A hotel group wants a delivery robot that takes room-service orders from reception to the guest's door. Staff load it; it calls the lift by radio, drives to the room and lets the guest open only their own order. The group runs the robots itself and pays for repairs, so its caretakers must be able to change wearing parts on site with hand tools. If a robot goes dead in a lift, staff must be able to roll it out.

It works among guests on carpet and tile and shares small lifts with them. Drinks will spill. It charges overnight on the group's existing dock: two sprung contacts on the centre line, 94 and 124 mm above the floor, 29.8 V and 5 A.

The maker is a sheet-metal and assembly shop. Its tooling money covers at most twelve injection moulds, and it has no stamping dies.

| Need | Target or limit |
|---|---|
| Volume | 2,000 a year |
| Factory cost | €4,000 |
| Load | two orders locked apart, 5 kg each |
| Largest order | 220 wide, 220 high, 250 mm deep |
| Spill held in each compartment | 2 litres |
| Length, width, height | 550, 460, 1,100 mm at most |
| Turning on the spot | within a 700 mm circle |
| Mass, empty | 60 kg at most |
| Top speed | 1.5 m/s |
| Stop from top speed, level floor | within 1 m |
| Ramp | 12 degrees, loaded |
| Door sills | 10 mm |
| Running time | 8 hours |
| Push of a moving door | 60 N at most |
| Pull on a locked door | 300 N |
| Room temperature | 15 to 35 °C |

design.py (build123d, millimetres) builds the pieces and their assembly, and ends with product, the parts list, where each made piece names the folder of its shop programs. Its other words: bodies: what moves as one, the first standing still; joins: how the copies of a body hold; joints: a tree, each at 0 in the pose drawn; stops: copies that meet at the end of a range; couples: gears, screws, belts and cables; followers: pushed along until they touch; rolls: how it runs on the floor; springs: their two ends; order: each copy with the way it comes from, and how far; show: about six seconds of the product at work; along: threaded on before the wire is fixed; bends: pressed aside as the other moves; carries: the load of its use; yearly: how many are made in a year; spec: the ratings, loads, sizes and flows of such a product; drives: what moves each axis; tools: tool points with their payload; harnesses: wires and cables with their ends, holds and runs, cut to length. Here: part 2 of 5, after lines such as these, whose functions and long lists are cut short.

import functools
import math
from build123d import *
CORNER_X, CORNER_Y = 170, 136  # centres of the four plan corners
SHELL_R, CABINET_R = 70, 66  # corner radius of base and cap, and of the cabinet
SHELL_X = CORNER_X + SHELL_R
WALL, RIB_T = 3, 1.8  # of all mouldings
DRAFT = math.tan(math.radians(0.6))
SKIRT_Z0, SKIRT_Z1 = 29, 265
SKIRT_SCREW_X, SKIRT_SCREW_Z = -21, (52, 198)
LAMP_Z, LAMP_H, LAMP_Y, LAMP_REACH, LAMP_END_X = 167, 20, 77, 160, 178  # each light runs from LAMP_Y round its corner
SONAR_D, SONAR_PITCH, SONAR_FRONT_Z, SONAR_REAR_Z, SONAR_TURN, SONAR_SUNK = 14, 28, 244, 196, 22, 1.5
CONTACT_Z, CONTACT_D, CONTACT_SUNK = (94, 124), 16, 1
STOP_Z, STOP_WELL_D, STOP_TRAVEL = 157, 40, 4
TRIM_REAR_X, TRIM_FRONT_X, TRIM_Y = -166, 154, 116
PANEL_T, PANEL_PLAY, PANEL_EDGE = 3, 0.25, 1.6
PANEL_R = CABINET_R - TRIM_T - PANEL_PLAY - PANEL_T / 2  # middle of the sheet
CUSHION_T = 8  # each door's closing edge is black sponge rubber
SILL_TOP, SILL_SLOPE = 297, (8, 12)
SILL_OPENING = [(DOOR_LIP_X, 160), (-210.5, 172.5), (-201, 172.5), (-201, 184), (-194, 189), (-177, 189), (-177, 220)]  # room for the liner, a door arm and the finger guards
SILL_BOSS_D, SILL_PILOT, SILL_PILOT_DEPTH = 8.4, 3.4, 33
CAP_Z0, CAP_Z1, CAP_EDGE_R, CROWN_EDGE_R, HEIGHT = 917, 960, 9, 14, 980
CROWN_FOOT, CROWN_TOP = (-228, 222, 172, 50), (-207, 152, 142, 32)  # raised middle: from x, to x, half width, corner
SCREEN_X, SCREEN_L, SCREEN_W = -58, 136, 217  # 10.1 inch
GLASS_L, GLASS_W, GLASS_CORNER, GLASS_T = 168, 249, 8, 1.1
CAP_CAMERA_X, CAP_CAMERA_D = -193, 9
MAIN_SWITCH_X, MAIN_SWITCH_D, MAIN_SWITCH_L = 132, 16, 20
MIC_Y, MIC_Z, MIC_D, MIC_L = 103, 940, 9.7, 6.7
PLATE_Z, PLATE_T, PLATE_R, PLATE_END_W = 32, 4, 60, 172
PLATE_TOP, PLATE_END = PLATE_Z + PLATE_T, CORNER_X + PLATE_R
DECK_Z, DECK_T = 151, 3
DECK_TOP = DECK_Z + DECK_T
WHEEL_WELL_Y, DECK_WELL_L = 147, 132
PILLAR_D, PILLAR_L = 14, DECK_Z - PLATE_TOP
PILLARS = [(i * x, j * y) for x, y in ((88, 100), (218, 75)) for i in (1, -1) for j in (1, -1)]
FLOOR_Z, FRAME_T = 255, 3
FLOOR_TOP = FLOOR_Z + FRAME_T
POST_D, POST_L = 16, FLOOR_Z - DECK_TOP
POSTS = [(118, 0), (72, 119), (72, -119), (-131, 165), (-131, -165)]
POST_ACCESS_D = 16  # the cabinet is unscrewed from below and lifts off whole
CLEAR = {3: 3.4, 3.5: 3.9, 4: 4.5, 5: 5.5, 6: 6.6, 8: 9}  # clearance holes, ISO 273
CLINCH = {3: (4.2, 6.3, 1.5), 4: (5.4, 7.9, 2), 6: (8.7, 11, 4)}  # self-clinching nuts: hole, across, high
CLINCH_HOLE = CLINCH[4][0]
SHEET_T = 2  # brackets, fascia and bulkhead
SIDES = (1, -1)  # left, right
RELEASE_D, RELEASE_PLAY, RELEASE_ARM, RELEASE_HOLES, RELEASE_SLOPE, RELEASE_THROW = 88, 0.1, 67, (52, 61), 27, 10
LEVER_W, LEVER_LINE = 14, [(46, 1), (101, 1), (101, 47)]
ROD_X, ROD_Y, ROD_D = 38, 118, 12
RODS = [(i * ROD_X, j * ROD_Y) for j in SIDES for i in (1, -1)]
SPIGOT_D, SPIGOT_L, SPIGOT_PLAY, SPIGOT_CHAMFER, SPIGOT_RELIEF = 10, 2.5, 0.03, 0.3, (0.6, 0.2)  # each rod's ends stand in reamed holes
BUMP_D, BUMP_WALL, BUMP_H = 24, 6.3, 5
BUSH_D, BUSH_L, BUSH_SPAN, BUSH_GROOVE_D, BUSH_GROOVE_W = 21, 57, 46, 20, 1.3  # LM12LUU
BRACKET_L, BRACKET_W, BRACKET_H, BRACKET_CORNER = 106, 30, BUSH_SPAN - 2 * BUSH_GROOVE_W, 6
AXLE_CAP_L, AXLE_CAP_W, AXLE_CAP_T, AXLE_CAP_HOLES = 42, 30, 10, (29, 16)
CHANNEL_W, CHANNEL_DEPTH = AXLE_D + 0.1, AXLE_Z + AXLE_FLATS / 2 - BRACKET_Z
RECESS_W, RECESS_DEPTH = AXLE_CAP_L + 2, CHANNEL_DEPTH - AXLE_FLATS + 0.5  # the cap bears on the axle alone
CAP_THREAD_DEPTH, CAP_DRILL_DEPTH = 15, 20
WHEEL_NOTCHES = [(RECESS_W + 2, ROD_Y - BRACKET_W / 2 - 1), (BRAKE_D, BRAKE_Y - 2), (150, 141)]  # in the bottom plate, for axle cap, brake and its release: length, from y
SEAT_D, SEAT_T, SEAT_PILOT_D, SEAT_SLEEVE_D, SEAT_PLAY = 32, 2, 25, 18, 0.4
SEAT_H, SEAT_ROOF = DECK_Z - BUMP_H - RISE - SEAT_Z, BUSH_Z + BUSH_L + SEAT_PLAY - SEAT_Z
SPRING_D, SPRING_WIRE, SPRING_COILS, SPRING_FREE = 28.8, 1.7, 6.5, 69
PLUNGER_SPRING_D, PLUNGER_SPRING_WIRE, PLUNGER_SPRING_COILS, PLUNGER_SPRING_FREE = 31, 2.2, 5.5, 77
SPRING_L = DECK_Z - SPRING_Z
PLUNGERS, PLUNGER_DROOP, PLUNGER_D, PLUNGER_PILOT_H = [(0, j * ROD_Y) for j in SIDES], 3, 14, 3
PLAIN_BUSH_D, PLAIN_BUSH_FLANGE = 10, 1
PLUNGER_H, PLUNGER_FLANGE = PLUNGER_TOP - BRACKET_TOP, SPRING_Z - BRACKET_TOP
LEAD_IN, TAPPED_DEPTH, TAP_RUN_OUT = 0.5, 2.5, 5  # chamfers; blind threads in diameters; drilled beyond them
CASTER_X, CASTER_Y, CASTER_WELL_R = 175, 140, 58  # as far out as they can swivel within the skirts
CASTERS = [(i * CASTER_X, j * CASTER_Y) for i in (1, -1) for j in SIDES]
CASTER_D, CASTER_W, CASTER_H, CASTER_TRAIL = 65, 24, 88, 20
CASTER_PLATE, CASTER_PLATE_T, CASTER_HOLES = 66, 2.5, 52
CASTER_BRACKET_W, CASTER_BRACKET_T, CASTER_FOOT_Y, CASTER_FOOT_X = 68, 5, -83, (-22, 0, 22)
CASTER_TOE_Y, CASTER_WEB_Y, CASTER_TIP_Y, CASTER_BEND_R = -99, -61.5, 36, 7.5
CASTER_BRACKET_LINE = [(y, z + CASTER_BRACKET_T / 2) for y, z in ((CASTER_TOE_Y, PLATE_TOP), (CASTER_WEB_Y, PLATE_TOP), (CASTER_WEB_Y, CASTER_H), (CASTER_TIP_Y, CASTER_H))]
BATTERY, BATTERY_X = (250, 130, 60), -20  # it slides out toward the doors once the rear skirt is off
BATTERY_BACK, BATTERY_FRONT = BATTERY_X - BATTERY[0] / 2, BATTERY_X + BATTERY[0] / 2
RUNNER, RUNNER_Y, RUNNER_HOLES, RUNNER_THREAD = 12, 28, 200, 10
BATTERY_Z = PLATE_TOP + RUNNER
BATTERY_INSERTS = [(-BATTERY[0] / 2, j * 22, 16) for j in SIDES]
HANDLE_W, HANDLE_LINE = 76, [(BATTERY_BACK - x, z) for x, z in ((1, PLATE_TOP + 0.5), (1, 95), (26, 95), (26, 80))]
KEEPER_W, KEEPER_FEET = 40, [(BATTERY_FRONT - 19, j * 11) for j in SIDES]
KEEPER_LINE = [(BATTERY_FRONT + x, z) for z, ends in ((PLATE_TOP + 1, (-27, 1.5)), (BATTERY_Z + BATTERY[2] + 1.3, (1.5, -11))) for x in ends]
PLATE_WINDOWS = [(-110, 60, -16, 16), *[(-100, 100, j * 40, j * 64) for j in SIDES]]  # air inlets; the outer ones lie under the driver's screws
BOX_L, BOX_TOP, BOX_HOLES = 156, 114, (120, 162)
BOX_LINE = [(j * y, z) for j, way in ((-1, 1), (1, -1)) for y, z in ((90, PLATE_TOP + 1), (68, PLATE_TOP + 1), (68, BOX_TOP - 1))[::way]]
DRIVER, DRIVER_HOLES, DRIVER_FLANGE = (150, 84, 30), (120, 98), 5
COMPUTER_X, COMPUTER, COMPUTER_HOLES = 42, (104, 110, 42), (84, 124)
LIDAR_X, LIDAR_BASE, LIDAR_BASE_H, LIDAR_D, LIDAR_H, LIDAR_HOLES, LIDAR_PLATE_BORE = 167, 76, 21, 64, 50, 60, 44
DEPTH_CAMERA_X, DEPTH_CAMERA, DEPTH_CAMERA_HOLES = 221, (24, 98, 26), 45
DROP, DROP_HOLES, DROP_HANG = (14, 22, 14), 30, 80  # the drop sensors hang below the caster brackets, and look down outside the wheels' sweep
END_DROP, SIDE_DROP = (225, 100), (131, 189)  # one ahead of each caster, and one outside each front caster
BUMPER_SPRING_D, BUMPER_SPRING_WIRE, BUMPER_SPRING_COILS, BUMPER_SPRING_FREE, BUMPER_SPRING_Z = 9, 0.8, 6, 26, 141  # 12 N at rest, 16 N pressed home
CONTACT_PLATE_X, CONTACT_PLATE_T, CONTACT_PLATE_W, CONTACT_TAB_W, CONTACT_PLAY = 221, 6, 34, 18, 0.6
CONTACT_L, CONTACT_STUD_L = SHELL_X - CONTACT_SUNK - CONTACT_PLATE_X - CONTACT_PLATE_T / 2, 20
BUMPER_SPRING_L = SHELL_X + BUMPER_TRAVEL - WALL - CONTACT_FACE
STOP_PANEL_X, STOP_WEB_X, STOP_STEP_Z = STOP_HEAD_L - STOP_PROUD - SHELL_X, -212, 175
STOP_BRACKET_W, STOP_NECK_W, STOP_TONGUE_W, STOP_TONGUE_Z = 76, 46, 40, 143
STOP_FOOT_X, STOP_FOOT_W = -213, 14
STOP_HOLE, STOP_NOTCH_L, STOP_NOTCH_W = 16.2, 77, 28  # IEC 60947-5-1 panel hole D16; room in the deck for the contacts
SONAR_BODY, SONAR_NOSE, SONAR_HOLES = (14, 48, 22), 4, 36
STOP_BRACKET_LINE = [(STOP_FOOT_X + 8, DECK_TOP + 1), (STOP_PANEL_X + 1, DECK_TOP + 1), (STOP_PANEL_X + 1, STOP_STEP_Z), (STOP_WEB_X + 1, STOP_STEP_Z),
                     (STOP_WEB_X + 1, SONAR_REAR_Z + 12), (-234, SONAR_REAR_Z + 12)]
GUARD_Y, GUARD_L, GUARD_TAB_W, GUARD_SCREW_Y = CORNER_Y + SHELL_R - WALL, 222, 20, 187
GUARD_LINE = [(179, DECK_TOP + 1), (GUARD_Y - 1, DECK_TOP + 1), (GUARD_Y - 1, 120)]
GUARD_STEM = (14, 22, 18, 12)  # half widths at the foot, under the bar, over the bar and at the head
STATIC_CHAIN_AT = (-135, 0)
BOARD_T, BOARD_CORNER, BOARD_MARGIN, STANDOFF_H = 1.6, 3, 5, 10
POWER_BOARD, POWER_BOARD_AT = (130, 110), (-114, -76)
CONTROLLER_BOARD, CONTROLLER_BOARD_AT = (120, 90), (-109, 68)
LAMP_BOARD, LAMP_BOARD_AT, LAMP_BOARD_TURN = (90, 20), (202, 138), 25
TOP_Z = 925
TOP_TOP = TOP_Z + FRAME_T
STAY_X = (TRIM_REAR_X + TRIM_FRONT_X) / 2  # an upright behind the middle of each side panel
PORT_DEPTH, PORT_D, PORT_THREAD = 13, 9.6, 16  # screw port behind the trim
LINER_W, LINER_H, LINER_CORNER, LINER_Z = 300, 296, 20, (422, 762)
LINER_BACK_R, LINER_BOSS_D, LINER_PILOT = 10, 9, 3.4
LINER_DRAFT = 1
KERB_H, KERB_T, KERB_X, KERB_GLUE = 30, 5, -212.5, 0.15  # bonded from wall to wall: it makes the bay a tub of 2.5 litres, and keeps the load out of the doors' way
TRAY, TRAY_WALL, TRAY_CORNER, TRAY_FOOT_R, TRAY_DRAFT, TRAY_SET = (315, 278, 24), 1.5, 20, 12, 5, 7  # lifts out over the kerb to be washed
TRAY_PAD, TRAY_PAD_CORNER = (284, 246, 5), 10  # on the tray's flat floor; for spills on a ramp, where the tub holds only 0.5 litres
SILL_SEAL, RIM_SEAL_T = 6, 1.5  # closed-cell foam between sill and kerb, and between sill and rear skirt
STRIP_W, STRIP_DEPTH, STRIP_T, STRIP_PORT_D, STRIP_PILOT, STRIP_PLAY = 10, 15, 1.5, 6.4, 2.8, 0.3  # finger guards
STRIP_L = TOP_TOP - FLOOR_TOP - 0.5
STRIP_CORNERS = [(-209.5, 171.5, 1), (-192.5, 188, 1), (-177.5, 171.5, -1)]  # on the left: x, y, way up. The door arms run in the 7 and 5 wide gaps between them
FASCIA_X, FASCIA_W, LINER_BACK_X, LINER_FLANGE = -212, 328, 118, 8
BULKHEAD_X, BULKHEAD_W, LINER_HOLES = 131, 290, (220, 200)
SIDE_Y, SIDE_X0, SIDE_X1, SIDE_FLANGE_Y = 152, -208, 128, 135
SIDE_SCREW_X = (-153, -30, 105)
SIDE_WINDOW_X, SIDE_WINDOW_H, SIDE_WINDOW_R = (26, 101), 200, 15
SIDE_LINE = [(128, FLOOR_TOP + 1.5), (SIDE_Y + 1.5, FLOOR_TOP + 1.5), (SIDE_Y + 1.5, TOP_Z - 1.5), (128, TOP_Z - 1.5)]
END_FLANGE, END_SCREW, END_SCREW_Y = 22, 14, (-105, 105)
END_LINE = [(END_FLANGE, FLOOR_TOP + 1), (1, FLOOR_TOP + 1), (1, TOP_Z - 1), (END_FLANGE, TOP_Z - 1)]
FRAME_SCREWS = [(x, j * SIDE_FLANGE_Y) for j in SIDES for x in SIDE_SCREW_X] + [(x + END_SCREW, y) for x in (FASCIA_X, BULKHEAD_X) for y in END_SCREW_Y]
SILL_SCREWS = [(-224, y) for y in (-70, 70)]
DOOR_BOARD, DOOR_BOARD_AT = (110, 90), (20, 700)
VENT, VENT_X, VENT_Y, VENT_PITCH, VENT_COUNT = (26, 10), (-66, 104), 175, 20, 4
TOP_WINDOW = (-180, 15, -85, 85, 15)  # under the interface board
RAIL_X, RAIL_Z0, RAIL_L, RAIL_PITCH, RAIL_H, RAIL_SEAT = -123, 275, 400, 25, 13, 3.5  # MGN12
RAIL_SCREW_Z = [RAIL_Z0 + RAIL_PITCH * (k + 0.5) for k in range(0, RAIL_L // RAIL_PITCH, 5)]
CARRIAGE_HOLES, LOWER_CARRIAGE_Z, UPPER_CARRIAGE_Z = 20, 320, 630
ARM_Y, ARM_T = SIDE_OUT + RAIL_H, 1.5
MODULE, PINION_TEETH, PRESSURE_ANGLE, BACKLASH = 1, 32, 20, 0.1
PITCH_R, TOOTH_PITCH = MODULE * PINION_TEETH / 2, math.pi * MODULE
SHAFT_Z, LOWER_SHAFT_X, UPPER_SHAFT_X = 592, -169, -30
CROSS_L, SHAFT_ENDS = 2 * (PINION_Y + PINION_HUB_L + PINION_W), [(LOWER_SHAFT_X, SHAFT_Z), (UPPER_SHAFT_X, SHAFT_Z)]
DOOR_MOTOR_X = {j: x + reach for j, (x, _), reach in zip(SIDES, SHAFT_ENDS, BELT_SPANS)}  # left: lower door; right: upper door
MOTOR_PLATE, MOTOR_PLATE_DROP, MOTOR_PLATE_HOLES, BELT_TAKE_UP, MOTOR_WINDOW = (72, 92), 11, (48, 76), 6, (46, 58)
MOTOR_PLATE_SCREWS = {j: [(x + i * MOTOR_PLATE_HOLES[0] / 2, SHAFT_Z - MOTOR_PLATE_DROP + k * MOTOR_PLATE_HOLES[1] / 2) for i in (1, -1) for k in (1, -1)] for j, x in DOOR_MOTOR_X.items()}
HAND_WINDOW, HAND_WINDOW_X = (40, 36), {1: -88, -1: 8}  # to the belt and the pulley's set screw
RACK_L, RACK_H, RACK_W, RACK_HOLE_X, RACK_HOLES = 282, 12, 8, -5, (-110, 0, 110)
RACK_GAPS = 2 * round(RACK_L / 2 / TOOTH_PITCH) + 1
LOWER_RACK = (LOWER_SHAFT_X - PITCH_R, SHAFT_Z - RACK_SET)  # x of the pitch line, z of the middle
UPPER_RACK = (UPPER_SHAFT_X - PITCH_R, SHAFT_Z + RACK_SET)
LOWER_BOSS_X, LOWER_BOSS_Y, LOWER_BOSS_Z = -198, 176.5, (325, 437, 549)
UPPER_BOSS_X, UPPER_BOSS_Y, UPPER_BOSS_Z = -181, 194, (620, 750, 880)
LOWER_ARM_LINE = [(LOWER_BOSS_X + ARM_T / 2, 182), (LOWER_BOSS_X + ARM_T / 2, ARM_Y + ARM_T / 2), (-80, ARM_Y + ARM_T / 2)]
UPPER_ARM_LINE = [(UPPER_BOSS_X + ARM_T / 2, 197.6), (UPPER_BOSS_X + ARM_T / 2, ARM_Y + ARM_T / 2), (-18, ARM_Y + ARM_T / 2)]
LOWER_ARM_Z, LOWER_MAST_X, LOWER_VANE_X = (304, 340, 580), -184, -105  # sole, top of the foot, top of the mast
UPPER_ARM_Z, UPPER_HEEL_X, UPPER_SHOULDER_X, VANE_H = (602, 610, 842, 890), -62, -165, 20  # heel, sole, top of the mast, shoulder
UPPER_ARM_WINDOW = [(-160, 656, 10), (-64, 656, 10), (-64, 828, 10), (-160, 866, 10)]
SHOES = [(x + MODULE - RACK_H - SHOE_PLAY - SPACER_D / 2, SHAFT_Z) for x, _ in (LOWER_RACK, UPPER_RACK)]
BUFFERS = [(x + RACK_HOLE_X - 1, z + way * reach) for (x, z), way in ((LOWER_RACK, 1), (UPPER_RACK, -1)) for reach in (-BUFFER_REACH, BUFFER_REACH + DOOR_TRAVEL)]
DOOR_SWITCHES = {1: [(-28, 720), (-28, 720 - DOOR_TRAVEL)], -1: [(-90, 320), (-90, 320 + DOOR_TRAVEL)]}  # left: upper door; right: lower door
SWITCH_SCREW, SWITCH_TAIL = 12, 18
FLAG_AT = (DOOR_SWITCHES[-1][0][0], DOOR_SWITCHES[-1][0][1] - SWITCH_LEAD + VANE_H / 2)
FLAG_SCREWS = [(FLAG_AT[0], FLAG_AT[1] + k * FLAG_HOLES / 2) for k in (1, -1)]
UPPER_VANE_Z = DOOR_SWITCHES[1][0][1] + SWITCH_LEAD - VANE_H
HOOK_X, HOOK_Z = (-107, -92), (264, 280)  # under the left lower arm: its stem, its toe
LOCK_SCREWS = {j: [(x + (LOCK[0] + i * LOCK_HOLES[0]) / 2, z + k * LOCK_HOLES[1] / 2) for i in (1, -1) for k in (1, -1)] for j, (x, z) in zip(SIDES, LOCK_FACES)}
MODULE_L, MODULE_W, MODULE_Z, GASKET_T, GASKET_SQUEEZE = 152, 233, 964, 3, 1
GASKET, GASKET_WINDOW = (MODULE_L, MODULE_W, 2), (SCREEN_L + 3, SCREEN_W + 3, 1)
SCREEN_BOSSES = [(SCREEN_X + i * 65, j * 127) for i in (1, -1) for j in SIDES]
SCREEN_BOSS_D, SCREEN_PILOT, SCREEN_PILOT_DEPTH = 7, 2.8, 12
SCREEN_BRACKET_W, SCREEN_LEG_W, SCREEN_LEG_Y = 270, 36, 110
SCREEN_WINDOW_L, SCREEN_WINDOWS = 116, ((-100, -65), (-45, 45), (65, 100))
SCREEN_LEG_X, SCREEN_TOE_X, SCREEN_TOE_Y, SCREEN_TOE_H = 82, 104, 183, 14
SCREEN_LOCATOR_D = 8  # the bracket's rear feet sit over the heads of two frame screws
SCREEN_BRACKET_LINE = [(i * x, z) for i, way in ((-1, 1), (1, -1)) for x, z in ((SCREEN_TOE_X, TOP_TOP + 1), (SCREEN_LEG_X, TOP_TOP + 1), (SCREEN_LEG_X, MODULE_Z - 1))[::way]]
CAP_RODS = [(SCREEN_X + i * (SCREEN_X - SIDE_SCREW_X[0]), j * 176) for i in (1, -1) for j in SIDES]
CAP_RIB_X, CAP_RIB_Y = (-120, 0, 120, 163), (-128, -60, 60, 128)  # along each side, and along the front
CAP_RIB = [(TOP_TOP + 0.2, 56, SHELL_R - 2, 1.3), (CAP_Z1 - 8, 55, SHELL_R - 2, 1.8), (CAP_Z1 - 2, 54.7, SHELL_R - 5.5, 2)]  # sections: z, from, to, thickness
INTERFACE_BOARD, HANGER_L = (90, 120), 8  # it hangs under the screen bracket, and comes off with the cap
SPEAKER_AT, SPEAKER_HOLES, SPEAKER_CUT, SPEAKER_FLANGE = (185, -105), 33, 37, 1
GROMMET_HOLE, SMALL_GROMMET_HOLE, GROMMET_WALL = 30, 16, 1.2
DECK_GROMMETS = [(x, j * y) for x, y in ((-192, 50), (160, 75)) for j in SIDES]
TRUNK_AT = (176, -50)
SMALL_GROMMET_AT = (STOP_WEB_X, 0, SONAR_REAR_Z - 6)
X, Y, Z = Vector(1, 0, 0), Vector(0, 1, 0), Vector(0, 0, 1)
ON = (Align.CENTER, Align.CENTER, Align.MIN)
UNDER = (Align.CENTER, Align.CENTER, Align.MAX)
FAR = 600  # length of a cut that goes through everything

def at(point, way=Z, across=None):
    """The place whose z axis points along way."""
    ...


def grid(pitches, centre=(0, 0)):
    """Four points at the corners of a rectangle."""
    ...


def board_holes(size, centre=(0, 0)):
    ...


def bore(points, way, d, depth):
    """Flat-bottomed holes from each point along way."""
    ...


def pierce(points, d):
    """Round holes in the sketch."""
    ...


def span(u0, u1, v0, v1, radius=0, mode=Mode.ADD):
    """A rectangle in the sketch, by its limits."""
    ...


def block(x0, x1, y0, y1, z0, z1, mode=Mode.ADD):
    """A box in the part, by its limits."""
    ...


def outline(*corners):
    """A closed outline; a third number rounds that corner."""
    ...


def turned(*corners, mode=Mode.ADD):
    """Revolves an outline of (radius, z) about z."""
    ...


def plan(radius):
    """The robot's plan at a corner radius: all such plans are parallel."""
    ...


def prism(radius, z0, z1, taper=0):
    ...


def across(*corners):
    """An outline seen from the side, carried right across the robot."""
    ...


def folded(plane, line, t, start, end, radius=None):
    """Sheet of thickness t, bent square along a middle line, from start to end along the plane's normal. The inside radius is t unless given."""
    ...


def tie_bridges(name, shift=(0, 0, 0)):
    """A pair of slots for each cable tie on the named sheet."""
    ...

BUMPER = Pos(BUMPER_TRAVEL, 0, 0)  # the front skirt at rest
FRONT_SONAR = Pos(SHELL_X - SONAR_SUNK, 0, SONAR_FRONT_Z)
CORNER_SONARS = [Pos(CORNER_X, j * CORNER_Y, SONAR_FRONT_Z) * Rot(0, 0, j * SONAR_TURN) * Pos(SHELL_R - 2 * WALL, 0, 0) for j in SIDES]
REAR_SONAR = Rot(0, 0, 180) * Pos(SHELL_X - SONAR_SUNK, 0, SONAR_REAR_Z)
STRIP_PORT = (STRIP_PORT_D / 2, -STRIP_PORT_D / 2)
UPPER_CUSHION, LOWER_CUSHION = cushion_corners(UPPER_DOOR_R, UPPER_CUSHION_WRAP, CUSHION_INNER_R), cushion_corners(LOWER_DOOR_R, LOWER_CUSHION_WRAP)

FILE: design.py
def cushion(corners):
    with BuildPart() as edge:
        extrude(outline(*corners), CUSHION_T)
    return edge.part


def make_upper_door_cushion():
    return cushion(UPPER_CUSHION)


def make_lower_door_cushion():
    return cushion(LOWER_CUSHION)


def sill_body(inset=0):
    with BuildPart() as body:
        add(prism(CABINET_R - inset, FLOOR_TOP, SILL_TOP - inset, 1))
        top = body.faces().sort_by(Axis.Z)[-1]
        chamfer(top.edges(), *[s * (1 - inset / 20) for s in SILL_SLOPE], reference=top)
    return body.part


def make_sill():
    """The flared foot on which the lower door shuts."""
    with BuildPart() as sill:
        add(sill_body())
        add(sill_body(WALL), mode=Mode.SUBTRACT)
        with BuildPart(mode=Mode.SUBTRACT) as opening:
            with BuildSketch(Plane.XY.offset(FLOOR_TOP)):
                half = [*SILL_OPENING, (FAR / 2, SILL_OPENING[-1][1])]
                add(outline(*half, *[(x, -y) for x, y in half[::-1]]))
            extrude(amount=SILL_TOP - FLOOR_TOP)
            draft(opening.faces().filter_by(Axis.Z, reverse=True), Plane.XY.offset(FLOOR_TOP), 0.6)
        with Locations([(x, y, FLOOR_TOP) for x, y in SILL_SCREWS]):
            Cone(SILL_BOSS_D / 2, SILL_BOSS_D / 2 + 0.4, SILL_TOP - WALL - FLOOR_TOP + 1, align=ON)
            Cone(SILL_PILOT / 2, SILL_PILOT / 2 - 0.35, SILL_PILOT_DEPTH, align=ON, mode=Mode.SUBTRACT)
    return sill.part


def make_sill_seal():
    """Its adhesive back lies on x = 0, its top on z = 0"""
    with BuildPart() as seal:
        block(-SILL_SEAL, 0, WALL - LINER_W / 2, LINER_W / 2 - WALL, -SILL_SEAL, 0)
    return seal.part


def make_rim_seal():
    """Stuck over the seam of sill and cabinet floor. The rear skirt's rim presses it, so that what runs down the sill stays outside"""
    with BuildPart() as seal:
        add(prism(CABINET_R + RIM_SEAL_T, FLOOR_Z, SKIRT_Z1))
        add(prism(CABINET_R, FLOOR_Z, SKIRT_Z1), mode=Mode.SUBTRACT)
        split(bisect_by=Plane.YZ.offset(SILL_OPENING[-1][0]), keep=Keep.BOTTOM)
    return seal.part


@functools.cache
def cap_body(inset=0):
    """The solid form of the cap, smaller all round by inset."""
    with BuildPart() as body:
        add(prism(SHELL_R - inset, CAP_Z0, CAP_Z1 - inset, 1))
        fillet(body.faces().sort_by(Axis.Z)[-1].edges(), CAP_EDGE_R - inset)
        for (x0, x1, half, corner), z in ((CROWN_FOOT, CAP_Z1), (CROWN_TOP, HEIGHT)):
            with BuildSketch(Plane.XY.offset(z - inset)):
                span(x0 + inset / 3, x1 - inset / 3, inset / 3 - half, half - inset / 3, corner)
        loft(ruled=True)
        fillet(body.faces().sort_by(Axis.Z)[-1].edges(), CROWN_EDGE_R - inset)
    return body.part


CAP_RIBS = [at((x, j * CORNER_Y, 0), Z, j * Y) for j in SIDES for x in CAP_RIB_X] + [at((CORNER_X, y, 0), Z, X) for y in CAP_RIB_Y]


def make_cap(drilled=True):
    with BuildPart() as cap:
        add(cap_body())
        add(cap_body(WALL), mode=Mode.SUBTRACT)
        with BuildPart(mode=Mode.PRIVATE) as rib:  # ribs keep the panels down
            for z, inner, outer, t in CAP_RIB:
                with BuildSketch(Plane.XY.offset(z)):
                    span(inner, outer, -t / 2, t / 2)
            loft(ruled=True)
        with Locations(CAP_RIBS):
            add(rib.part)
        with Locations([(x, y, MODULE_Z) for x, y in SCREEN_BOSSES]):
            Cone(SCREEN_BOSS_D / 2, SCREEN_BOSS_D / 2 + 0.2, HEIGHT - WALL - MODULE_Z, align=ON)
            Cone(SCREEN_PILOT / 2, SCREEN_PILOT / 2 - 0.15, SCREEN_PILOT_DEPTH, align=ON, mode=Mode.SUBTRACT)
        with Locations((SCREEN_X, 0, HEIGHT)):
            Box(SCREEN_L + 1, SCREEN_W + 1, WALL, align=UNDER, mode=Mode.SUBTRACT)
        with BuildSketch(Plane.XY.offset(HEIGHT)):
            with Locations((SCREEN_X, 0)):
                RectangleRounded(GLASS_L + 2, GLASS_W + 2, GLASS_CORNER + 1)
        extrude(amount=-GLASS_T, mode=Mode.SUBTRACT)
        bore([(CAP_CAMERA_X, 0, HEIGHT)], -Z, CAP_CAMERA_D + 0.4, WALL)
        if drilled:
            bore([(MAIN_SWITCH_X, 0, HEIGHT)], -Z, MAIN_SWITCH_D + 0.2, WALL)
            bore([(SHELL_X, MIC_Y, MIC_Z)], -X, MIC_D + 0.1, 2 * WALL)
    return cap.part


def make_cover_glass():
    with BuildPart() as glass:
        with BuildSketch():
            RectangleRounded(GLASS_L, GLASS_W, GLASS_CORNER)
        extrude(amount=GLASS_T)
    return glass.part


def make_screen():
    with BuildPart() as screen:
        Box(MODULE_L, MODULE_W, HEIGHT - WALL - GASKET_T + GASKET_SQUEEZE - MODULE_Z, align=ON)
        Box(SCREEN_L, SCREEN_W, HEIGHT - GLASS_T - 0.2 - MODULE_Z, align=ON)
        sockets("Screen")
    return screen.part


UPRIGHTS = [at((x, j * (CORNER_Y + CABINET_R), FLOOR_TOP), Z, j * X) for j in SIDES for x in (TRIM_REAR_X, TRIM_FRONT_X)]
UPRIGHTS += [at((CORNER_X + CABINET_R, j * TRIM_Y, FLOOR_TOP), Z, -Y) for j in SIDES]
UPRIGHTS += [at((STAY_X, j * (CORNER_Y + PANEL_R - PANEL_T / 2 - PANEL_PLAY), FLOOR_TOP), Z, j * X) for j in SIDES]
PORTS = [tuple((place * Pos(0, -PORT_DEPTH, 0)).position)[:2] for place in UPRIGHTS]
STRIPS = [at((x, j * y, FLOOR_TOP + STRIP_L / 2), j * k * Z, X) for j in SIDES for x, y, k in STRIP_CORNERS]
STRIP_SCREWS = [tuple((place * Pos(STRIP_PORT)).position)[:2] for place in STRIPS]
LENSES = [skirt * flip for skirt in (BUMPER, Rot(0, 0, 180)) for flip in (Pos(), Pos(0, 0, 2 * LAMP_Z) * Rot(180, 0, 0))]
LAMP_BOARDS = [Pos(i * LAMP_BOARD_AT[0], j * LAMP_BOARD_AT[1], DECK_TOP + STANDOFF_H) * Rot(0, 0, i * (j * LAMP_BOARD_TURN - 90)) for i in (1, -1) for j in SIDES]
LAMP_BOARD_HOLES = [(i * (LAMP_BOARD[0] / 2 - BOARD_MARGIN), -3) for i in (1, -1)]
LAMP_POSTS = [tuple((place * Pos(hole)).position)[:2] for place in LAMP_BOARDS for hole in LAMP_BOARD_HOLES]
DECK_STANDOFFS = board_holes(POWER_BOARD, POWER_BOARD_AT) + board_holes(CONTROLLER_BOARD, CONTROLLER_BOARD_AT) + LAMP_POSTS
SONARS = [FRONT_SONAR, *CORNER_SONARS, REAR_SONAR]
SONAR_THREADS = [(-SONAR_NOSE - SONAR_BODY[0] / 2, j * SONAR_HOLES / 2, SONAR_BODY[2] / 2) for j in SIDES]
SONAR_SCREWS = [tuple((place * Pos(hole)).position)[:2] for place in SONARS for hole in SONAR_THREADS]
GUARD_SCREWS = [(SKIRT_SCREW_X + i * (GUARD_L - GUARD_TAB_W) / 2, j * GUARD_SCREW_Y) for j in SIDES for i in (1, -1)]
STOP_FEET = [(STOP_FOOT_X, j * (STOP_BRACKET_W - STOP_FOOT_W) / 2) for j in SIDES]
DECK_FITTINGS = grid(COMPUTER_HOLES, (COMPUTER_X, 0)) + GUARD_SCREWS + STOP_FEET
CASTER_FEET = [(x + u, y + math.copysign(1, y) * CASTER_FOOT_Y) for x, y in CASTERS for u in CASTER_FOOT_X]
DROPS = [at((i * END_DROP[0], j * END_DROP[1], DECK_Z - DROP_HANG), -Z, X) for i in (1, -1) for j in SIDES]
DROPS += [at((SIDE_DROP[0], j * SIDE_DROP[1], DECK_Z - DROP_HANG), -Z, Y) for j in SIDES]
DROP_SCREWS = [tuple((place * Pos(0, k * DROP_HOLES / 2, 0)).position)[:2] for place in DROPS for k in (1, -1)]
RUNNER_SCREWS = grid((RUNNER_HOLES, 2 * RUNNER_Y), (BATTERY_X, 0))
RUNNER_ENDS = [(j * RUNNER_Y, PLATE_TOP + RUNNER / 2) for j in SIDES]
HANDLE_SCREWS = [(y, BATTERY_Z + z) for _, y, z in BATTERY_INSERTS]
HANGERS = board_holes(INTERFACE_BOARD, (SCREEN_X, 0))
CAMERA_SCREWS = [(DEPTH_CAMERA_X, j * DEPTH_CAMERA_HOLES / 2) for j in SIDES]


# ================================================================ chassis
def contact_plate_slot():
    with Locations((CONTACT_PLATE_X, 0)):
        Rectangle(CONTACT_PLATE_T + CONTACT_PLAY, CONTACT_TAB_W + CONTACT_PLAY, mode=Mode.SUBTRACT)


def make_bottom_plate():
    with BuildPart() as plate:
        with BuildSketch() as blank:
            Rectangle(2 * PLATE_END, PLATE_END_W)
            Rectangle(2 * CASTER_X, 2 * WHEEL_WELL_Y)
            pierce(CASTERS, 2 * CASTER_WELL_R)
            fillet(blank.vertices().filter_by(lambda v: round(abs(v.Y), 2) in (PLATE_END_W / 2, WHEEL_WELL_Y)), 4)
            for window in PLATE_WINDOWS:
                span(*window, 6, Mode.SUBTRACT)
            for length, y in WHEEL_NOTCHES:
                for j in SIDES:
                    span(-length / 2, length / 2, j * y, j * FAR, 4, Mode.SUBTRACT)
            pierce(PILLARS, CLEAR[6])
            pierce(RODS, SPIGOT_D)
            pierce(POSTS[:3], POST_ACCESS_D)
            pierce(CASTER_FEET, CLINCH[6][0])
            pierce(RUNNER_SCREWS, CLEAR[4])
            pierce(grid(BOX_HOLES) + KEEPER_FEET + [STATIC_CHAIN_AT], 4)
            contact_plate_slot()
        extrude(amount=PLATE_T)
    return plate.part


def make_battery_runner():
    """Along x from its rear end, about the middle of its section."""
    core = RUNNER_THREAD + 2.1
    with BuildPart() as runner:
        block(0, BATTERY[0], -RUNNER / 2, RUNNER / 2, -RUNNER / 2, RUNNER / 2)
        bore([((BATTERY[0] + i * RUNNER_HOLES) / 2, 0, -RUNNER / 2) for i in (1, -1)], Z, 4, RUNNER)
        bore([(0, 0, 0)], X, 4, RUNNER_THREAD)
        bore([(0, 0, 0)], X, 3.3, core)
    return runner.part


def make_battery_handle():
    """Stays on the pack; two screws into the runners' ends hold both."""
    with BuildPart() as handle:
        add(folded(Plane.XZ, HANDLE_LINE, SHEET_T, -HANDLE_W / 2, HANDLE_W / 2))
        bore([(BATTERY_BACK, y, z) for y, z in HANDLE_SCREWS], -X, CLEAR[5], SHEET_T)
        bore([(BATTERY_BACK, y, z) for y, z in RUNNER_ENDS], -X, CLEAR[4], SHEET_T)
    return handle.part


def make_battery_keeper():
    """The pack's front end slides under its lip."""
    with BuildPart() as keeper:
        add(folded(Plane.XZ, KEEPER_LINE, SHEET_T, -KEEPER_W / 2, KEEPER_W / 2))
        bore([(x, y, PLATE_TOP) for x, y in KEEPER_FEET], Z, CLEAR[4], SHEET_T)
    return keeper.part


def make_deck():
    with BuildPart() as deck:
        with BuildSketch():
            plan(PLATE_R)
            for j in SIDES:
                span(-DECK_WELL_L / 2, DECK_WELL_L / 2, j * WHEEL_WELL_Y, j * FAR, 6, Mode.SUBTRACT)
            span(-FAR, STOP_PANEL_X + SHEET_T + 0.2, -STOP_TONGUE_W / 2 - 3, STOP_TONGUE_W / 2 + 3, 2, Mode.SUBTRACT)  # backs the stop bracket
            span(-FAR, STOP_PANEL_X + STOP_NOTCH_L, -STOP_NOTCH_W / 2, STOP_NOTCH_W / 2, 6, Mode.SUBTRACT)
            pierce(PILLARS, CLEAR[6])
            pierce(RODS, SPIGOT_D)
            pierce(PLUNGERS, PLAIN_BUSH_D)
            pierce(POSTS, CLEAR[8])
            pierce(grid((LIDAR_HOLES,) * 2, (LIDAR_X, 0)) + CAMERA_SCREWS, CLEAR[3])
            pierce(DECK_GROMMETS, GROMMET_HOLE)
            pierce(DECK_FITTINGS, CLINCH_HOLE)
            pierce(DECK_STANDOFFS + DROP_SCREWS, 3)
            contact_plate_slot()
        extrude(amount=DECK_T)
        tie_bridges("Deck", (0, 0, DECK_Z))
    return deck.part


def tapped_bar(d, length, thread, pitch, rim=None):
    """A round bar with a tapped hole at each end, and there a lead-in or the given rim."""
    depth, core = TAPPED_DEPTH * thread, (thread - pitch) / 2
    rim = rim or [(d / 2 - LEAD_IN, 0), (d / 2, LEAD_IN)]
    end = [(0, depth + TAP_RUN_OUT + 0.6 * core), (core, depth + TAP_RUN_OUT), (core, depth), (thread / 2, depth), (thread / 2, 0), *rim]
    with BuildPart() as bar:
        turned(*end, *[(r, length - z) for r, z in end[::-1]])
    return bar.part


def make_pillar():
    return tapped_bar(PILLAR_D, PILLAR_L, 6, 1)


def make_post():
    return tapped_bar(POST_D, POST_L, 8, 1.2)


def make_guide_rod():
    r, (wide, deep) = (SPIGOT_D - SPIGOT_PLAY) / 2, SPIGOT_RELIEF
    spigot = [(r - SPIGOT_CHAMFER, 0), (r, SPIGOT_CHAMFER), (r, SPIGOT_L - wide), (r - deep, SPIGOT_L - wide), (r - deep, SPIGOT_L),
              (ROD_D / 2 - SPIGOT_CHAMFER, SPIGOT_L), (ROD_D / 2, SPIGOT_L + SPIGOT_CHAMFER)]
    return tapped_bar(ROD_D, PILLAR_L + 2 * SPIGOT_L, 6, 1, spigot)


def make_caster_bracket():
    """About the swivel axis, with its foot toward -y."""
    with BuildPart() as bracket:
        add(folded(Plane.YZ, CASTER_BRACKET_LINE, CASTER_BRACKET_T, -CASTER_BRACKET_W / 2, CASTER_BRACKET_W / 2, CASTER_BEND_R))
        bore([(x, y, CASTER_H) for x, y in grid((CASTER_HOLES,) * 2)], Z, 5, CASTER_BRACKET_T)
        bore([(x, CASTER_FOOT_Y, PLATE_TOP) for x in CASTER_FOOT_X], Z, CLEAR[6], CASTER_BRACKET_T)
    return bracket.part


def make_motor_bracket():
    """Upside down: the axle is clamped from below, so that a wheel is changed through the bottom plate."""
    with BuildPart() as bracket:
        with BuildSketch():
            RectangleRounded(BRACKET_L, BRACKET_W, BRACKET_CORNER)
            pierce([(ROD_X, 0), (-ROD_X, 0)], BUSH_D)
        extrude(amount=BRACKET_H)
        chamfer([w.edge() for w in bracket.faces().sort_by(Axis.Z)[-1].inner_wires()], LEAD_IN)
        with Locations((0, 0, BRACKET_H)):
            Box(RECESS_W, BRACKET_W, RECESS_DEPTH, align=UNDER, mode=Mode.SUBTRACT)
            Box(CHANNEL_W, BRACKET_W, CHANNEL_DEPTH, align=UNDER, mode=Mode.SUBTRACT)  # the axle's flat lies on this channel's floor
        for d, depth in ((6, CAP_THREAD_DEPTH), (5, CAP_DRILL_DEPTH)):
            bore([(x, y, BRACKET_H - RECESS_DEPTH) for x, y in grid(AXLE_CAP_HOLES)], -Z, d, depth)
    return bracket.part


def make_axle_cap():
    with BuildPart() as cap:
        with BuildSketch():
            Rectangle(AXLE_CAP_L, AXLE_CAP_W)
            pierce(grid(AXLE_CAP_HOLES), CLEAR[6])
        extrude(amount=AXLE_CAP_T)
    return cap.part


def make_spring_seat():
    """A hat over the ball bush, which stands on its circlip. The sleeve meets the upper bump stop."""
    lean, crown = DRAFT * SEAT_H, SEAT_ROOF + SEAT_T
    hat, sleeve = (BUSH_D + SEAT_PLAY) / 2, (ROD_D + SEAT_PLAY) / 2
    with BuildPart() as seat:
        turned((hat + lean, 0), (SEAT_D / 2, 0), (SEAT_D / 2 - DRAFT * SEAT_T, SEAT_T), (SEAT_PILOT_D / 2, SEAT_T, 0.3), (SEAT_PILOT_D / 2 - lean, crown, 1),
               (SEAT_SLEEVE_D / 2, crown, 0.5), (SEAT_SLEEVE_D / 2 - lean, SEAT_H), (sleeve, SEAT_H), (sleeve + lean, SEAT_ROOF), (hat, SEAT_ROOF, 0.5))
    return seat.part


def make_plunger():
    """The foot of the captive spring. It hangs from the deck on a shoulder screw."""
    pilot = PLUNGER_FLANGE + PLUNGER_PILOT_H
    with BuildPart() as plunger:
        turned((3, 0), (SEAT_D / 2 - LEAD_IN, 0), (SEAT_D / 2, LEAD_IN), (SEAT_D / 2, PLUNGER_FLANGE), (SEAT_PILOT_D / 2, PLUNGER_FLANGE), (SEAT_PILOT_D / 2, pilot - LEAD_IN),
               (SEAT_PILOT_D / 2 - LEAD_IN, pilot), (PLUNGER_D / 2, pilot), (PLUNGER_D / 2, PLUNGER_H - LEAD_IN), (PLUNGER_D / 2 - LEAD_IN, PLUNGER_H), (3, PLUNGER_H))
    return plunger.part


def tube(outer, inner, length):
    with BuildPart() as piece:
        with BuildSketch():
            Circle(outer / 2)
            Circle(inner / 2, mode=Mode.SUBTRACT)
        extrude(amount=length)
    return piece.part

def coils(outer, wire, length):
    return tube(outer, outer - 2 * wire, length)


def make_spring():
    return coils(SPRING_D, SPRING_WIRE, SPRING_L)


def make_plunger_spring():
    return coils(PLUNGER_SPRING_D, PLUNGER_SPRING_WIRE, SPRING_L)


def make_bumper_spring():
    return coils(BUMPER_SPRING_D, BUMPER_SPRING_WIRE, BUMPER_SPRING_L)


def make_release_lever():
    """Along x from the wheel's axis. Its finger tab reaches outward behind the tyre."""
    with BuildPart() as lever:
        add(folded(Plane.XZ, LEVER_LINE, SHEET_T, -LEVER_W / 2, LEVER_W / 2))
        fillet(lever.edges().filter_by(Axis.X).group_by(Axis.Z)[-1] + lever.edges().filter_by(Axis.Z).group_by(Axis.X)[0], 3)
        bore([(x, 0, 0) for x in RELEASE_HOLES], Z, 3, SHEET_T)
    return lever.part


def make_bump_stop():
    return tube(BUMP_D, BUMP_D - 2 * BUMP_WALL, BUMP_H)


def make_battery_box():
    with BuildPart() as box:
        add(folded(Plane.YZ, BOX_LINE, SHEET_T, -BOX_L / 2, BOX_L / 2))
        bore([(x, y, PLATE_TOP) for x, y in grid(BOX_HOLES)], Z, CLEAR[4], SHEET_T)
        bore([(x, y, BOX_TOP) for x, y in grid(DRIVER_HOLES)], -Z, CLEAR[4], SHEET_T)
        tie_bridges("Battery box")
    return box.part


def make_stop_bracket():
    """Stands on the deck on two feet. Its tongue hangs before the deck's edge, which takes the blow; its shelf carries the rear sonar."""
    wide, foot, shoulder, relief = STOP_BRACKET_W / 2, STOP_BRACKET_W / 2 - STOP_FOOT_W, STOP_STEP_Z - 5, DECK_TOP + 6
    half = [(STOP_TONGUE_W / 2, STOP_TONGUE_Z, 4), (STOP_TONGUE_W / 2, relief, 1), (foot, relief, 1), (foot, DECK_Z), (wide, DECK_Z), (wide, shoulder, 4),
            (STOP_NECK_W / 2, shoulder, 1.5), (STOP_NECK_W / 2, FLOOR_Z)]
    with BuildPart() as bracket:
        add(folded(Plane.XZ, STOP_BRACKET_LINE, SHEET_T, -wide, wide))
        block(STOP_PANEL_X, 0, -foot, foot, DECK_Z, relief, Mode.SUBTRACT)
        block(STOP_PANEL_X, STOP_PANEL_X + SHEET_T, -foot, foot, STOP_TONGUE_Z, relief)
        with BuildSketch(Plane.YZ):
            add(outline(*half, *[(-c[0], *c[1:]) for c in half[::-1]]))
        extrude(amount=-SHELL_X, mode=Mode.INTERSECT)
        bore([(x, y, DECK_TOP) for x, y in STOP_FEET], Z, CLEAR[4], SHEET_T)
        bore([(STOP_PANEL_X, 0, STOP_Z)], X, STOP_HOLE, SHEET_T)
        bore([SMALL_GROMMET_AT], X, SMALL_GROMMET_HOLE, SHEET_T)
        bore([(x, y, SONAR_REAR_Z) for x, y in SONAR_SCREWS[6:]], Z, CLEAR[3], 20)
    return bracket.part


def make_wheel_guard():
    """Bridges a drive wheel and takes the skirt's side screws."""
    bar_z0, bar_z1, foot, head = GUARD_LINE[-1][1], DECK_Z - 6, SKIRT_SCREW_Z[0] - 8, SKIRT_SCREW_Z[1] + 8
    tab = GUARD_L / 2 - GUARD_TAB_W
    toe, under, over, tip = GUARD_STEM
    half = [(toe, foot, 5), (under, bar_z0, 10), (GUARD_L / 2, bar_z0, 5), (GUARD_L / 2, DECK_TOP + 5), (tab, DECK_TOP + 5), (tab, bar_z1, 2), (over, bar_z1, 6), (tip, head, 5)]
    with BuildPart() as guard:
        add(folded(Plane.YZ, GUARD_LINE, SHEET_T, -GUARD_L / 2, GUARD_L / 2))
        block(-40, 40, GUARD_Y - SHEET_T, GUARD_Y, foot, head)
        add(across(*half, *[(-c[0], *c[1:]) for c in half[::-1]]), mode=Mode.INTERSECT)
        block(-40, 40, 0, GUARD_Y - SHEET_T, foot, head, Mode.SUBTRACT)
        bore([(0, GUARD_Y, z) for z in SKIRT_SCREW_Z], -Y, CLINCH_HOLE, SHEET_T)
        bore([(x - SKIRT_SCREW_X, y, DECK_TOP) for x, y in GUARD_SCREWS[:2]], Z, CLEAR[4], SHEET_T)
    return guard.part


def make_contact_plate():
    with BuildPart() as plate:
        with BuildSketch(Plane.YZ):
            span(-CONTACT_PLATE_W / 2, CONTACT_PLATE_W / 2, PLATE_TOP, DECK_Z - CONTACT_PLAY / 2)
            span(-CONTACT_TAB_W / 2, CONTACT_TAB_W / 2, PLATE_Z + 0.5, DECK_TOP - 0.5)
            pierce([(0, z) for z in CONTACT_Z], CLEAR[5])
            pierce([(0, BUMPER_SPRING_Z)], 4)  # the head of this screw centres the bumper's spring
        extrude(amount=CONTACT_PLATE_T / 2, both=True)
    return plate.part


def make_dock_contact():
    with BuildPart() as contact:
        turned((0, -CONTACT_STUD_L), (1.9, -CONTACT_STUD_L), (2.5, 0.6 - CONTACT_STUD_L), (2.5, 0), (CONTACT_D / 2, 0), (CONTACT_D / 2, CONTACT_L - 1), (CONTACT_D / 2 - 1, CONTACT_L), (0, CONTACT_L))
    return contact.part


def make_lidar_plate():
    with BuildPart() as plate:
        with BuildSketch():
            RectangleRounded(LIDAR_BASE, LIDAR_BASE, 8)
            pierce([(0, 0)], LIDAR_PLATE_BORE)
            pierce(grid((LIDAR_HOLES,) * 2), CLEAR[3])
        extrude(amount=FRAME_T)
    return plate.part


# ================================================================ cabinet frame
def make_cabinet_floor():
    with BuildPart() as floor:
        with BuildSketch():
            plan(CABINET_R)
            pierce(POSTS, CLEAR[8])
            pierce(PORTS, CLEAR[5])
            pierce(FRAME_SCREWS + SILL_SCREWS + CAP_RODS, CLEAR[4])
            pierce(STRIP_SCREWS, CLEAR[3.5])
            pierce(SONAR_SCREWS[:6], CLEAR[3])
            pierce([TRUNK_AT], GROMMET_HOLE)
            vent_slots()
        extrude(amount=FRAME_T)
        tie_bridges("Cabinet floor", (0, 0, FLOOR_Z))
    return floor.part


def vent_slots():
    """Warm air rises beside the bays and leaves under the cap's rim."""
    with Locations([(x, j * VENT_Y) for x in VENT_X for j in SIDES]), GridLocations(VENT_PITCH, 0, VENT_COUNT, 1):
        SlotOverall(*VENT, rotation=90, mode=Mode.SUBTRACT)


def make_top_frame():
    u, v, t = STRIP_W + STRIP_PLAY, STRIP_DEPTH + STRIP_PLAY, STRIP_T + STRIP_PLAY
    socket = [(-STRIP_PLAY, STRIP_PLAY), (u, STRIP_PLAY), (u, -t), (t, -v), (-STRIP_PLAY, -v)]  # holds a finger guard's end against turning
    with BuildPart() as frame:
        with BuildSketch():
            plan(PANEL_R - PANEL_T / 2 - 0.6)
            pierce(PORTS, CLEAR[5])
            pierce(FRAME_SCREWS + CAP_RODS, CLEAR[4])
            pierce([TRUNK_AT], GROMMET_HOLE)
            pierce([SPEAKER_AT], SPEAKER_CUT)
            pierce(grid((SPEAKER_HOLES,) * 2, SPEAKER_AT), 3)
            for place in STRIPS:
                add(outline(*[tuple((place * Pos(corner)).position)[:2] for corner in socket]), mode=Mode.SUBTRACT)
            span(*TOP_WINDOW, Mode.SUBTRACT)
            vent_slots()
        extrude(amount=FRAME_T)
        tie_bridges("Top frame", (0, 0, TOP_Z))
    return frame.part


def side_plate(side):
    """Each side carries a bush of both shafts, one door's motor and lock, and the other door's switches."""
    holes = [
        (3, [(RAIL_X, z) for z in RAIL_SCREW_Z] + [(x, z - SWITCH_SCREW) for x, z in DOOR_SWITCHES[side]] + BUFFERS + SHOES + LOCK_SCREWS[side]),
        (CLINCH_HOLE, MOTOR_PLATE_SCREWS[side]),
        (PLAIN_BUSH_D, SHAFT_ENDS),
    ]
    with BuildPart() as plate:
        add(folded(Plane.YZ, [(side * y, z) for y, z in SIDE_LINE], FRAME_T, SIDE_X0, SIDE_X1))
        with BuildSketch(Plane.XZ):
            for z in (FLOOR_TOP, TOP_Z):  # clear of the fascia's flanges
                span(FASCIA_X - 10, FASCIA_X + END_FLANGE + 2, z - 20, z + 20, 3)
            for z in LINER_Z:
                span(*SIDE_WINDOW_X, z - SIDE_WINDOW_H / 2, z + SIDE_WINDOW_H / 2, SIDE_WINDOW_R)
            with Locations((DOOR_MOTOR_X[side], SHAFT_Z - MOTOR_PLATE_DROP)):
                RectangleRounded(*MOTOR_WINDOW, 4)
            with Locations((HAND_WINDOW_X[side], SHAFT_Z)):
                RectangleRounded(*HAND_WINDOW, 8)
            for d, points in holes:
                with Locations(points):
                    Circle(d / 2)
        extrude(amount=FAR / 2, both=True, mode=Mode.SUBTRACT)
        bore([(x, side * SIDE_FLANGE_Y, FLOOR_TOP) for x in SIDE_SCREW_X], Z, CLINCH_HOLE, TOP_Z - FLOOR_TOP)
        tie_bridges("Left side plate" if side > 0 else "Right side plate")
    return plate.part


def make_left_side_plate():
    return side_plate(1)


def make_right_side_plate():
    return side_plate(-1)


def end_plate(width):
    """A cross wall with its rear face on x = 0 and a flange at top and bottom."""
    add(folded(Plane.XZ, END_LINE, SHEET_T, -width / 2, width / 2))
    bore([(END_SCREW, y, FLOOR_TOP) for y in END_SCREW_Y], Z, CLINCH_HOLE, TOP_Z - FLOOR_TOP)


def make_fascia():
    with BuildPart() as fascia:
        end_plate(FASCIA_W)
        with BuildSketch(Plane.YZ), Locations([(0, z) for z in LINER_Z]):
            RectangleRounded(LINER_W + 1.2, LINER_H + 1.2, LINER_CORNER + 0.6)
        with BuildSketch(Plane.YZ), Locations([(j * FASCIA_W / 2, z) for j in SIDES for z in (FLOOR_TOP, TOP_Z)]):  # finger guards pass the flanges here
            RectangleRounded(16, 14, 2)
        extrude(amount=END_FLANGE, mode=Mode.SUBTRACT)
    return fascia.part


def make_bulkhead():
    with BuildPart() as bulkhead:
        end_plate(BULKHEAD_W)
        bore([(0, y, z) for middle in LINER_Z for y, z in grid(LINER_HOLES, (0, middle))], X, CLEAR[4], SHEET_T)
        bore([(0, y, z) for y, z in board_holes(DOOR_BOARD, DOOR_BOARD_AT)], X, CLINCH[3][0], SHEET_T)
        tie_bridges("Bulkhead", (BULKHEAD_X, 0, 0))
    return bulkhead.part


def liner_body(inset=0):
    with BuildPart() as body:
        with BuildSketch(Plane.YZ.offset(-WALL)):
            RectangleRounded(LINER_W - 2 * inset, LINER_H - 2 * inset, LINER_CORNER - inset)
        extrude(amount=LINER_BACK_X - FASCIA_X + WALL - inset)
        draft(body.faces().filter_by(Axis.X, reverse=True), Plane.YZ, LINER_DRAFT)
        fillet(body.faces().sort_by(Axis.X)[-1].edges(), LINER_BACK_R - inset)
    return body.part


def make_liner():
    """A cargo bay, open toward -x; the flange lies on the fascia at x = 0."""
    back, foot = LINER_BACK_X - FASCIA_X, BULKHEAD_X - FASCIA_X
    with BuildPart() as liner:
        add(liner_body())
        with BuildSketch(Plane.YZ):
            RectangleRounded(LINER_W + 2 * LINER_FLANGE, LINER_H + 2 * LINER_FLANGE, LINER_CORNER + LINER_FLANGE)
        extrude(amount=-WALL)
        add(liner_body(WALL), mode=Mode.SUBTRACT)
        fillet(liner.faces().sort_by(Axis.X)[0].inner_wires()[0].edges(), 2)
        with Locations([at((back, y, z), X) for y, z in grid(LINER_HOLES)]):
            Cone(LINER_BOSS_D / 2, LINER_BOSS_D / 2 - 0.3, foot - back, align=ON)
        with Locations(at((back, 0, 0), X)):  # the sprue's stub
            Cone(3.4, 3, foot - back, align=ON)
        bore([(foot, y, z) for y, z in grid(LINER_HOLES)], -X, LINER_PILOT, foot - back - 1)
    return liner.part


def make_kerb():
    """The foot of the bay's section; the bay's floor is y = 0."""
    inset = WALL + KERB_GLUE
    half, corner = LINER_W / 2 - inset, LINER_CORNER - inset
    with BuildPart() as kerb:
        extrude(outline((-half, KERB_GLUE, corner), (half, KERB_GLUE, corner), (half, KERB_H), (-half, KERB_H)), KERB_T)
    return kerb.part


def tray_body(inset=0):
    length, width, height = TRAY
    with BuildPart() as body:
        with BuildSketch(Plane.XY.offset(inset)):
            RectangleRounded(length - 2 * inset, width - 2 * inset, TRAY_CORNER - inset)
        extrude(amount=height - inset)
        draft(body.faces().filter_by(Axis.Z, reverse=True), Plane.XY.offset(height), -TRAY_DRAFT)
        fillet(body.faces().sort_by(Axis.Z)[0].edges(), TRAY_FOOT_R - inset)
    return body.part


def make_drip_tray():
    with BuildPart() as tray:
        add(tray_body())
        add(tray_body(TRAY_WALL), mode=Mode.SUBTRACT)
    return tray.part


def make_tray_pad():
    with BuildPart() as pad:
        with BuildSketch():
            RectangleRounded(*TRAY_PAD[:2], TRAY_PAD_CORNER)
        extrude(amount=TRAY_PAD[2])
    return pad.part


def make_screen_bracket():
    """Presses the screen against the cap, carries the interface board, and stands the cap on the top frame."""
    corners = grid((2, 2))
    with BuildPart() as bracket:
        add(folded(Plane.XZ, SCREEN_BRACKET_LINE, SHEET_T, -SCREEN_TOE_Y, SCREEN_TOE_Y))
        with BuildSketch(Plane.XY.offset(TOP_TOP)):
            RectangleRounded(MODULE_L, SCREEN_BRACKET_W, 4)
            with Locations([(0, j * SCREEN_LEG_Y) for j in SIDES]):
                RectangleRounded(2 * SCREEN_TOE_X, SCREEN_LEG_W, 3)
            for i, j in corners:
                span(i * (SCREEN_LEG_X - 7), i * SCREEN_TOE_X, j * SCREEN_LEG_Y, j * SCREEN_TOE_Y, 3)
            for y0, y1 in SCREEN_WINDOWS:
                span(-SCREEN_WINDOW_L / 2, SCREEN_WINDOW_L / 2, y0, y1, 10, Mode.SUBTRACT)
        extrude(amount=HEIGHT - TOP_TOP, mode=Mode.INTERSECT)
        for i, j in corners:  # each foot runs out to its rod as a low angle
            block(i * (SCREEN_LEG_X - 10), i * SCREEN_TOE_X, j * (SCREEN_LEG_Y + SCREEN_LEG_W / 2), j * FAR, TOP_TOP + SCREEN_TOE_H, HEIGHT, Mode.SUBTRACT)
        bore([(x - SCREEN_X, y, MODULE_Z) for x, y in SCREEN_BOSSES], -Z, CLEAR[3.5], SHEET_T)
        bore([(x - SCREEN_X, y, MODULE_Z) for x, y in HANGERS], -Z, CLINCH[3][0], SHEET_T)
        bore([(SIDE_SCREW_X[0] - SCREEN_X, j * SIDE_FLANGE_Y, TOP_TOP) for j in SIDES], Z, SCREEN_LOCATOR_D, SHEET_T)
        bore([(x - SCREEN_X, y, TOP_TOP) for x, y in CAP_RODS], Z, CLINCH_HOLE, SHEET_T)
    return bracket.part


def make_screen_gasket():
    with BuildPart() as gasket:
        with BuildSketch():
            RectangleRounded(*GASKET)
            RectangleRounded(*GASKET_WINDOW, mode=Mode.SUBTRACT)
        extrude(amount=GASKET_T)
    return gasket.part


# ================================================================ door drives
def rack_screws(rack):
    return [(rack[0] + RACK_HOLE_X, rack[1] + z) for z in RACK_HOLES]


def door_arm(side, line, profile, window, carriage_z, rack, boss_y, boss_z, holes=()):
    """Ties a door to its carriage and rack."""
    with BuildPart() as arm:
        add(folded(Plane.XY, [(x, side * y) for x, y in line], ARM_T, FLOOR_TOP, TOP_Z))
        with BuildSketch(Plane.XZ):
            add(outline(*profile))
            if window:
                add(outline(*window), mode=Mode.SUBTRACT)
            pierce([*grid((CARRIAGE_HOLES,) * 2, (RAIL_X, carriage_z)), *rack_screws(rack), *holes], CLEAR[3])
        extrude(amount=FAR / 2, both=True, mode=Mode.INTERSECT)
        bore([(line[0][0] - ARM_T, side * boss_y, z) for z in boss_z], X, 3.2, 2 * ARM_T)
    return arm.part


def lower_arm(side):
    """The left one ends in the lock's hook, the right one in the vane for the switches' flag."""
    back, toe = LOWER_BOSS_X - 1, LOWER_ARM_LINE[-1][0]
    sole, foot, top = LOWER_ARM_Z
    (heel, throat), (under, over), edge = HOOK_X, HOOK_Z, FLAG_AT[1] - VANE_H / 2
    hook = [(heel, sole, 3), (heel, under, 4), (toe, under, 4), (toe, over, 1), (throat, over, 2), (throat, foot, 4)]
    vane = [(LOWER_VANE_X, sole, 4), (LOWER_VANE_X, edge, 2), (toe, edge, 3), (toe, foot, 3)]
    end, holes = (hook, []) if side > 0 else (vane, FLAG_SCREWS)
    profile = [(back, sole), *end, (LOWER_MAST_X, foot, 6), (LOWER_MAST_X, top, 2), (back, top)]
    return door_arm(side, LOWER_ARM_LINE, profile, None, LOWER_CARRIAGE_Z, LOWER_RACK, LOWER_BOSS_Y, LOWER_BOSS_Z, holes)


def upper_arm(side):
    """The left one's vane works the switches; the right one's rests over the lock's bolt."""
    back, mast, tip = UPPER_BOSS_X - 1, UPPER_RACK[0] + 2, UPPER_ARM_LINE[-1][0]
    heel, sole, top, shoulder = UPPER_ARM_Z
    vane = [(x, UPPER_VANE_Z + k * VANE_H, 2) for x, k in ((mast, 0), (tip, 0), (tip, 1), (mast, 1))]
    profile = [(back, sole), (UPPER_HEEL_X + heel - sole, sole), (UPPER_HEEL_X, heel), (mast, heel, 3), *vane, (mast, top, 5), (UPPER_SHOULDER_X, shoulder, 10), (back, shoulder)]
    return door_arm(side, UPPER_ARM_LINE, profile, UPPER_ARM_WINDOW, UPPER_CARRIAGE_Z, UPPER_RACK, UPPER_BOSS_Y, UPPER_BOSS_Z)


def make_left_lower_arm():
    return lower_arm(1)


def make_right_lower_arm():
    return lower_arm(-1)


def make_left_upper_arm():
    return upper_arm(1)


def make_right_upper_arm():
    return upper_arm(-1)


def make_rack():
    """Along z, teeth toward +x, pitch line on x = 0, a gap at the middle."""
    slope, half = math.tan(math.radians(PRESSURE_ANGLE)), TOOTH_PITCH / 4 + BACKLASH / 2
    root, tip = -1.25 * MODULE, MODULE
    gap = outline(*[(x, k * (half + slope * x)) for x, k in ((root, -1), (tip, -1), (tip, 1), (root, 1))])
    with BuildPart() as rack:
        with BuildSketch(Plane.XZ):
            span(tip - RACK_H, tip, -RACK_L / 2, RACK_L / 2)
            with GridLocations(0, TOOTH_PITCH, 1, RACK_GAPS):
                add(gap, mode=Mode.SUBTRACT)
            pierce([(RACK_HOLE_X, z) for z in RACK_HOLES], 3)
        extrude(amount=RACK_W / 2, both=True)
    return rack.part


def tooth_gap():
    """One gap of the involute pinion, on the +x axis."""
    base = PITCH_R * math.cos(math.radians(PRESSURE_ANGLE))

    def involute(r):
        angle = math.acos(min(base / r, 1))
        return math.tan(angle) - angle

    def flank(r, k):
        angle = (TOOTH_PITCH / 4 + BACKLASH / 2) / PITCH_R + involute(r) - involute(PITCH_R)
        return r * math.cos(angle), k * r * math.sin(angle)

    root, tip = PITCH_R - 1.25 * MODULE, PITCH_R + 1.2 * MODULE
    with BuildSketch() as gap:
        with BuildLine():
            for k in (1, -1):
                ThreePointArc(flank(root, k), flank(PITCH_R, k), flank(tip, k))
            for r in (root, tip):
                Line(flank(r, 1), flank(r, -1))
        make_face()
    return gap.sketch
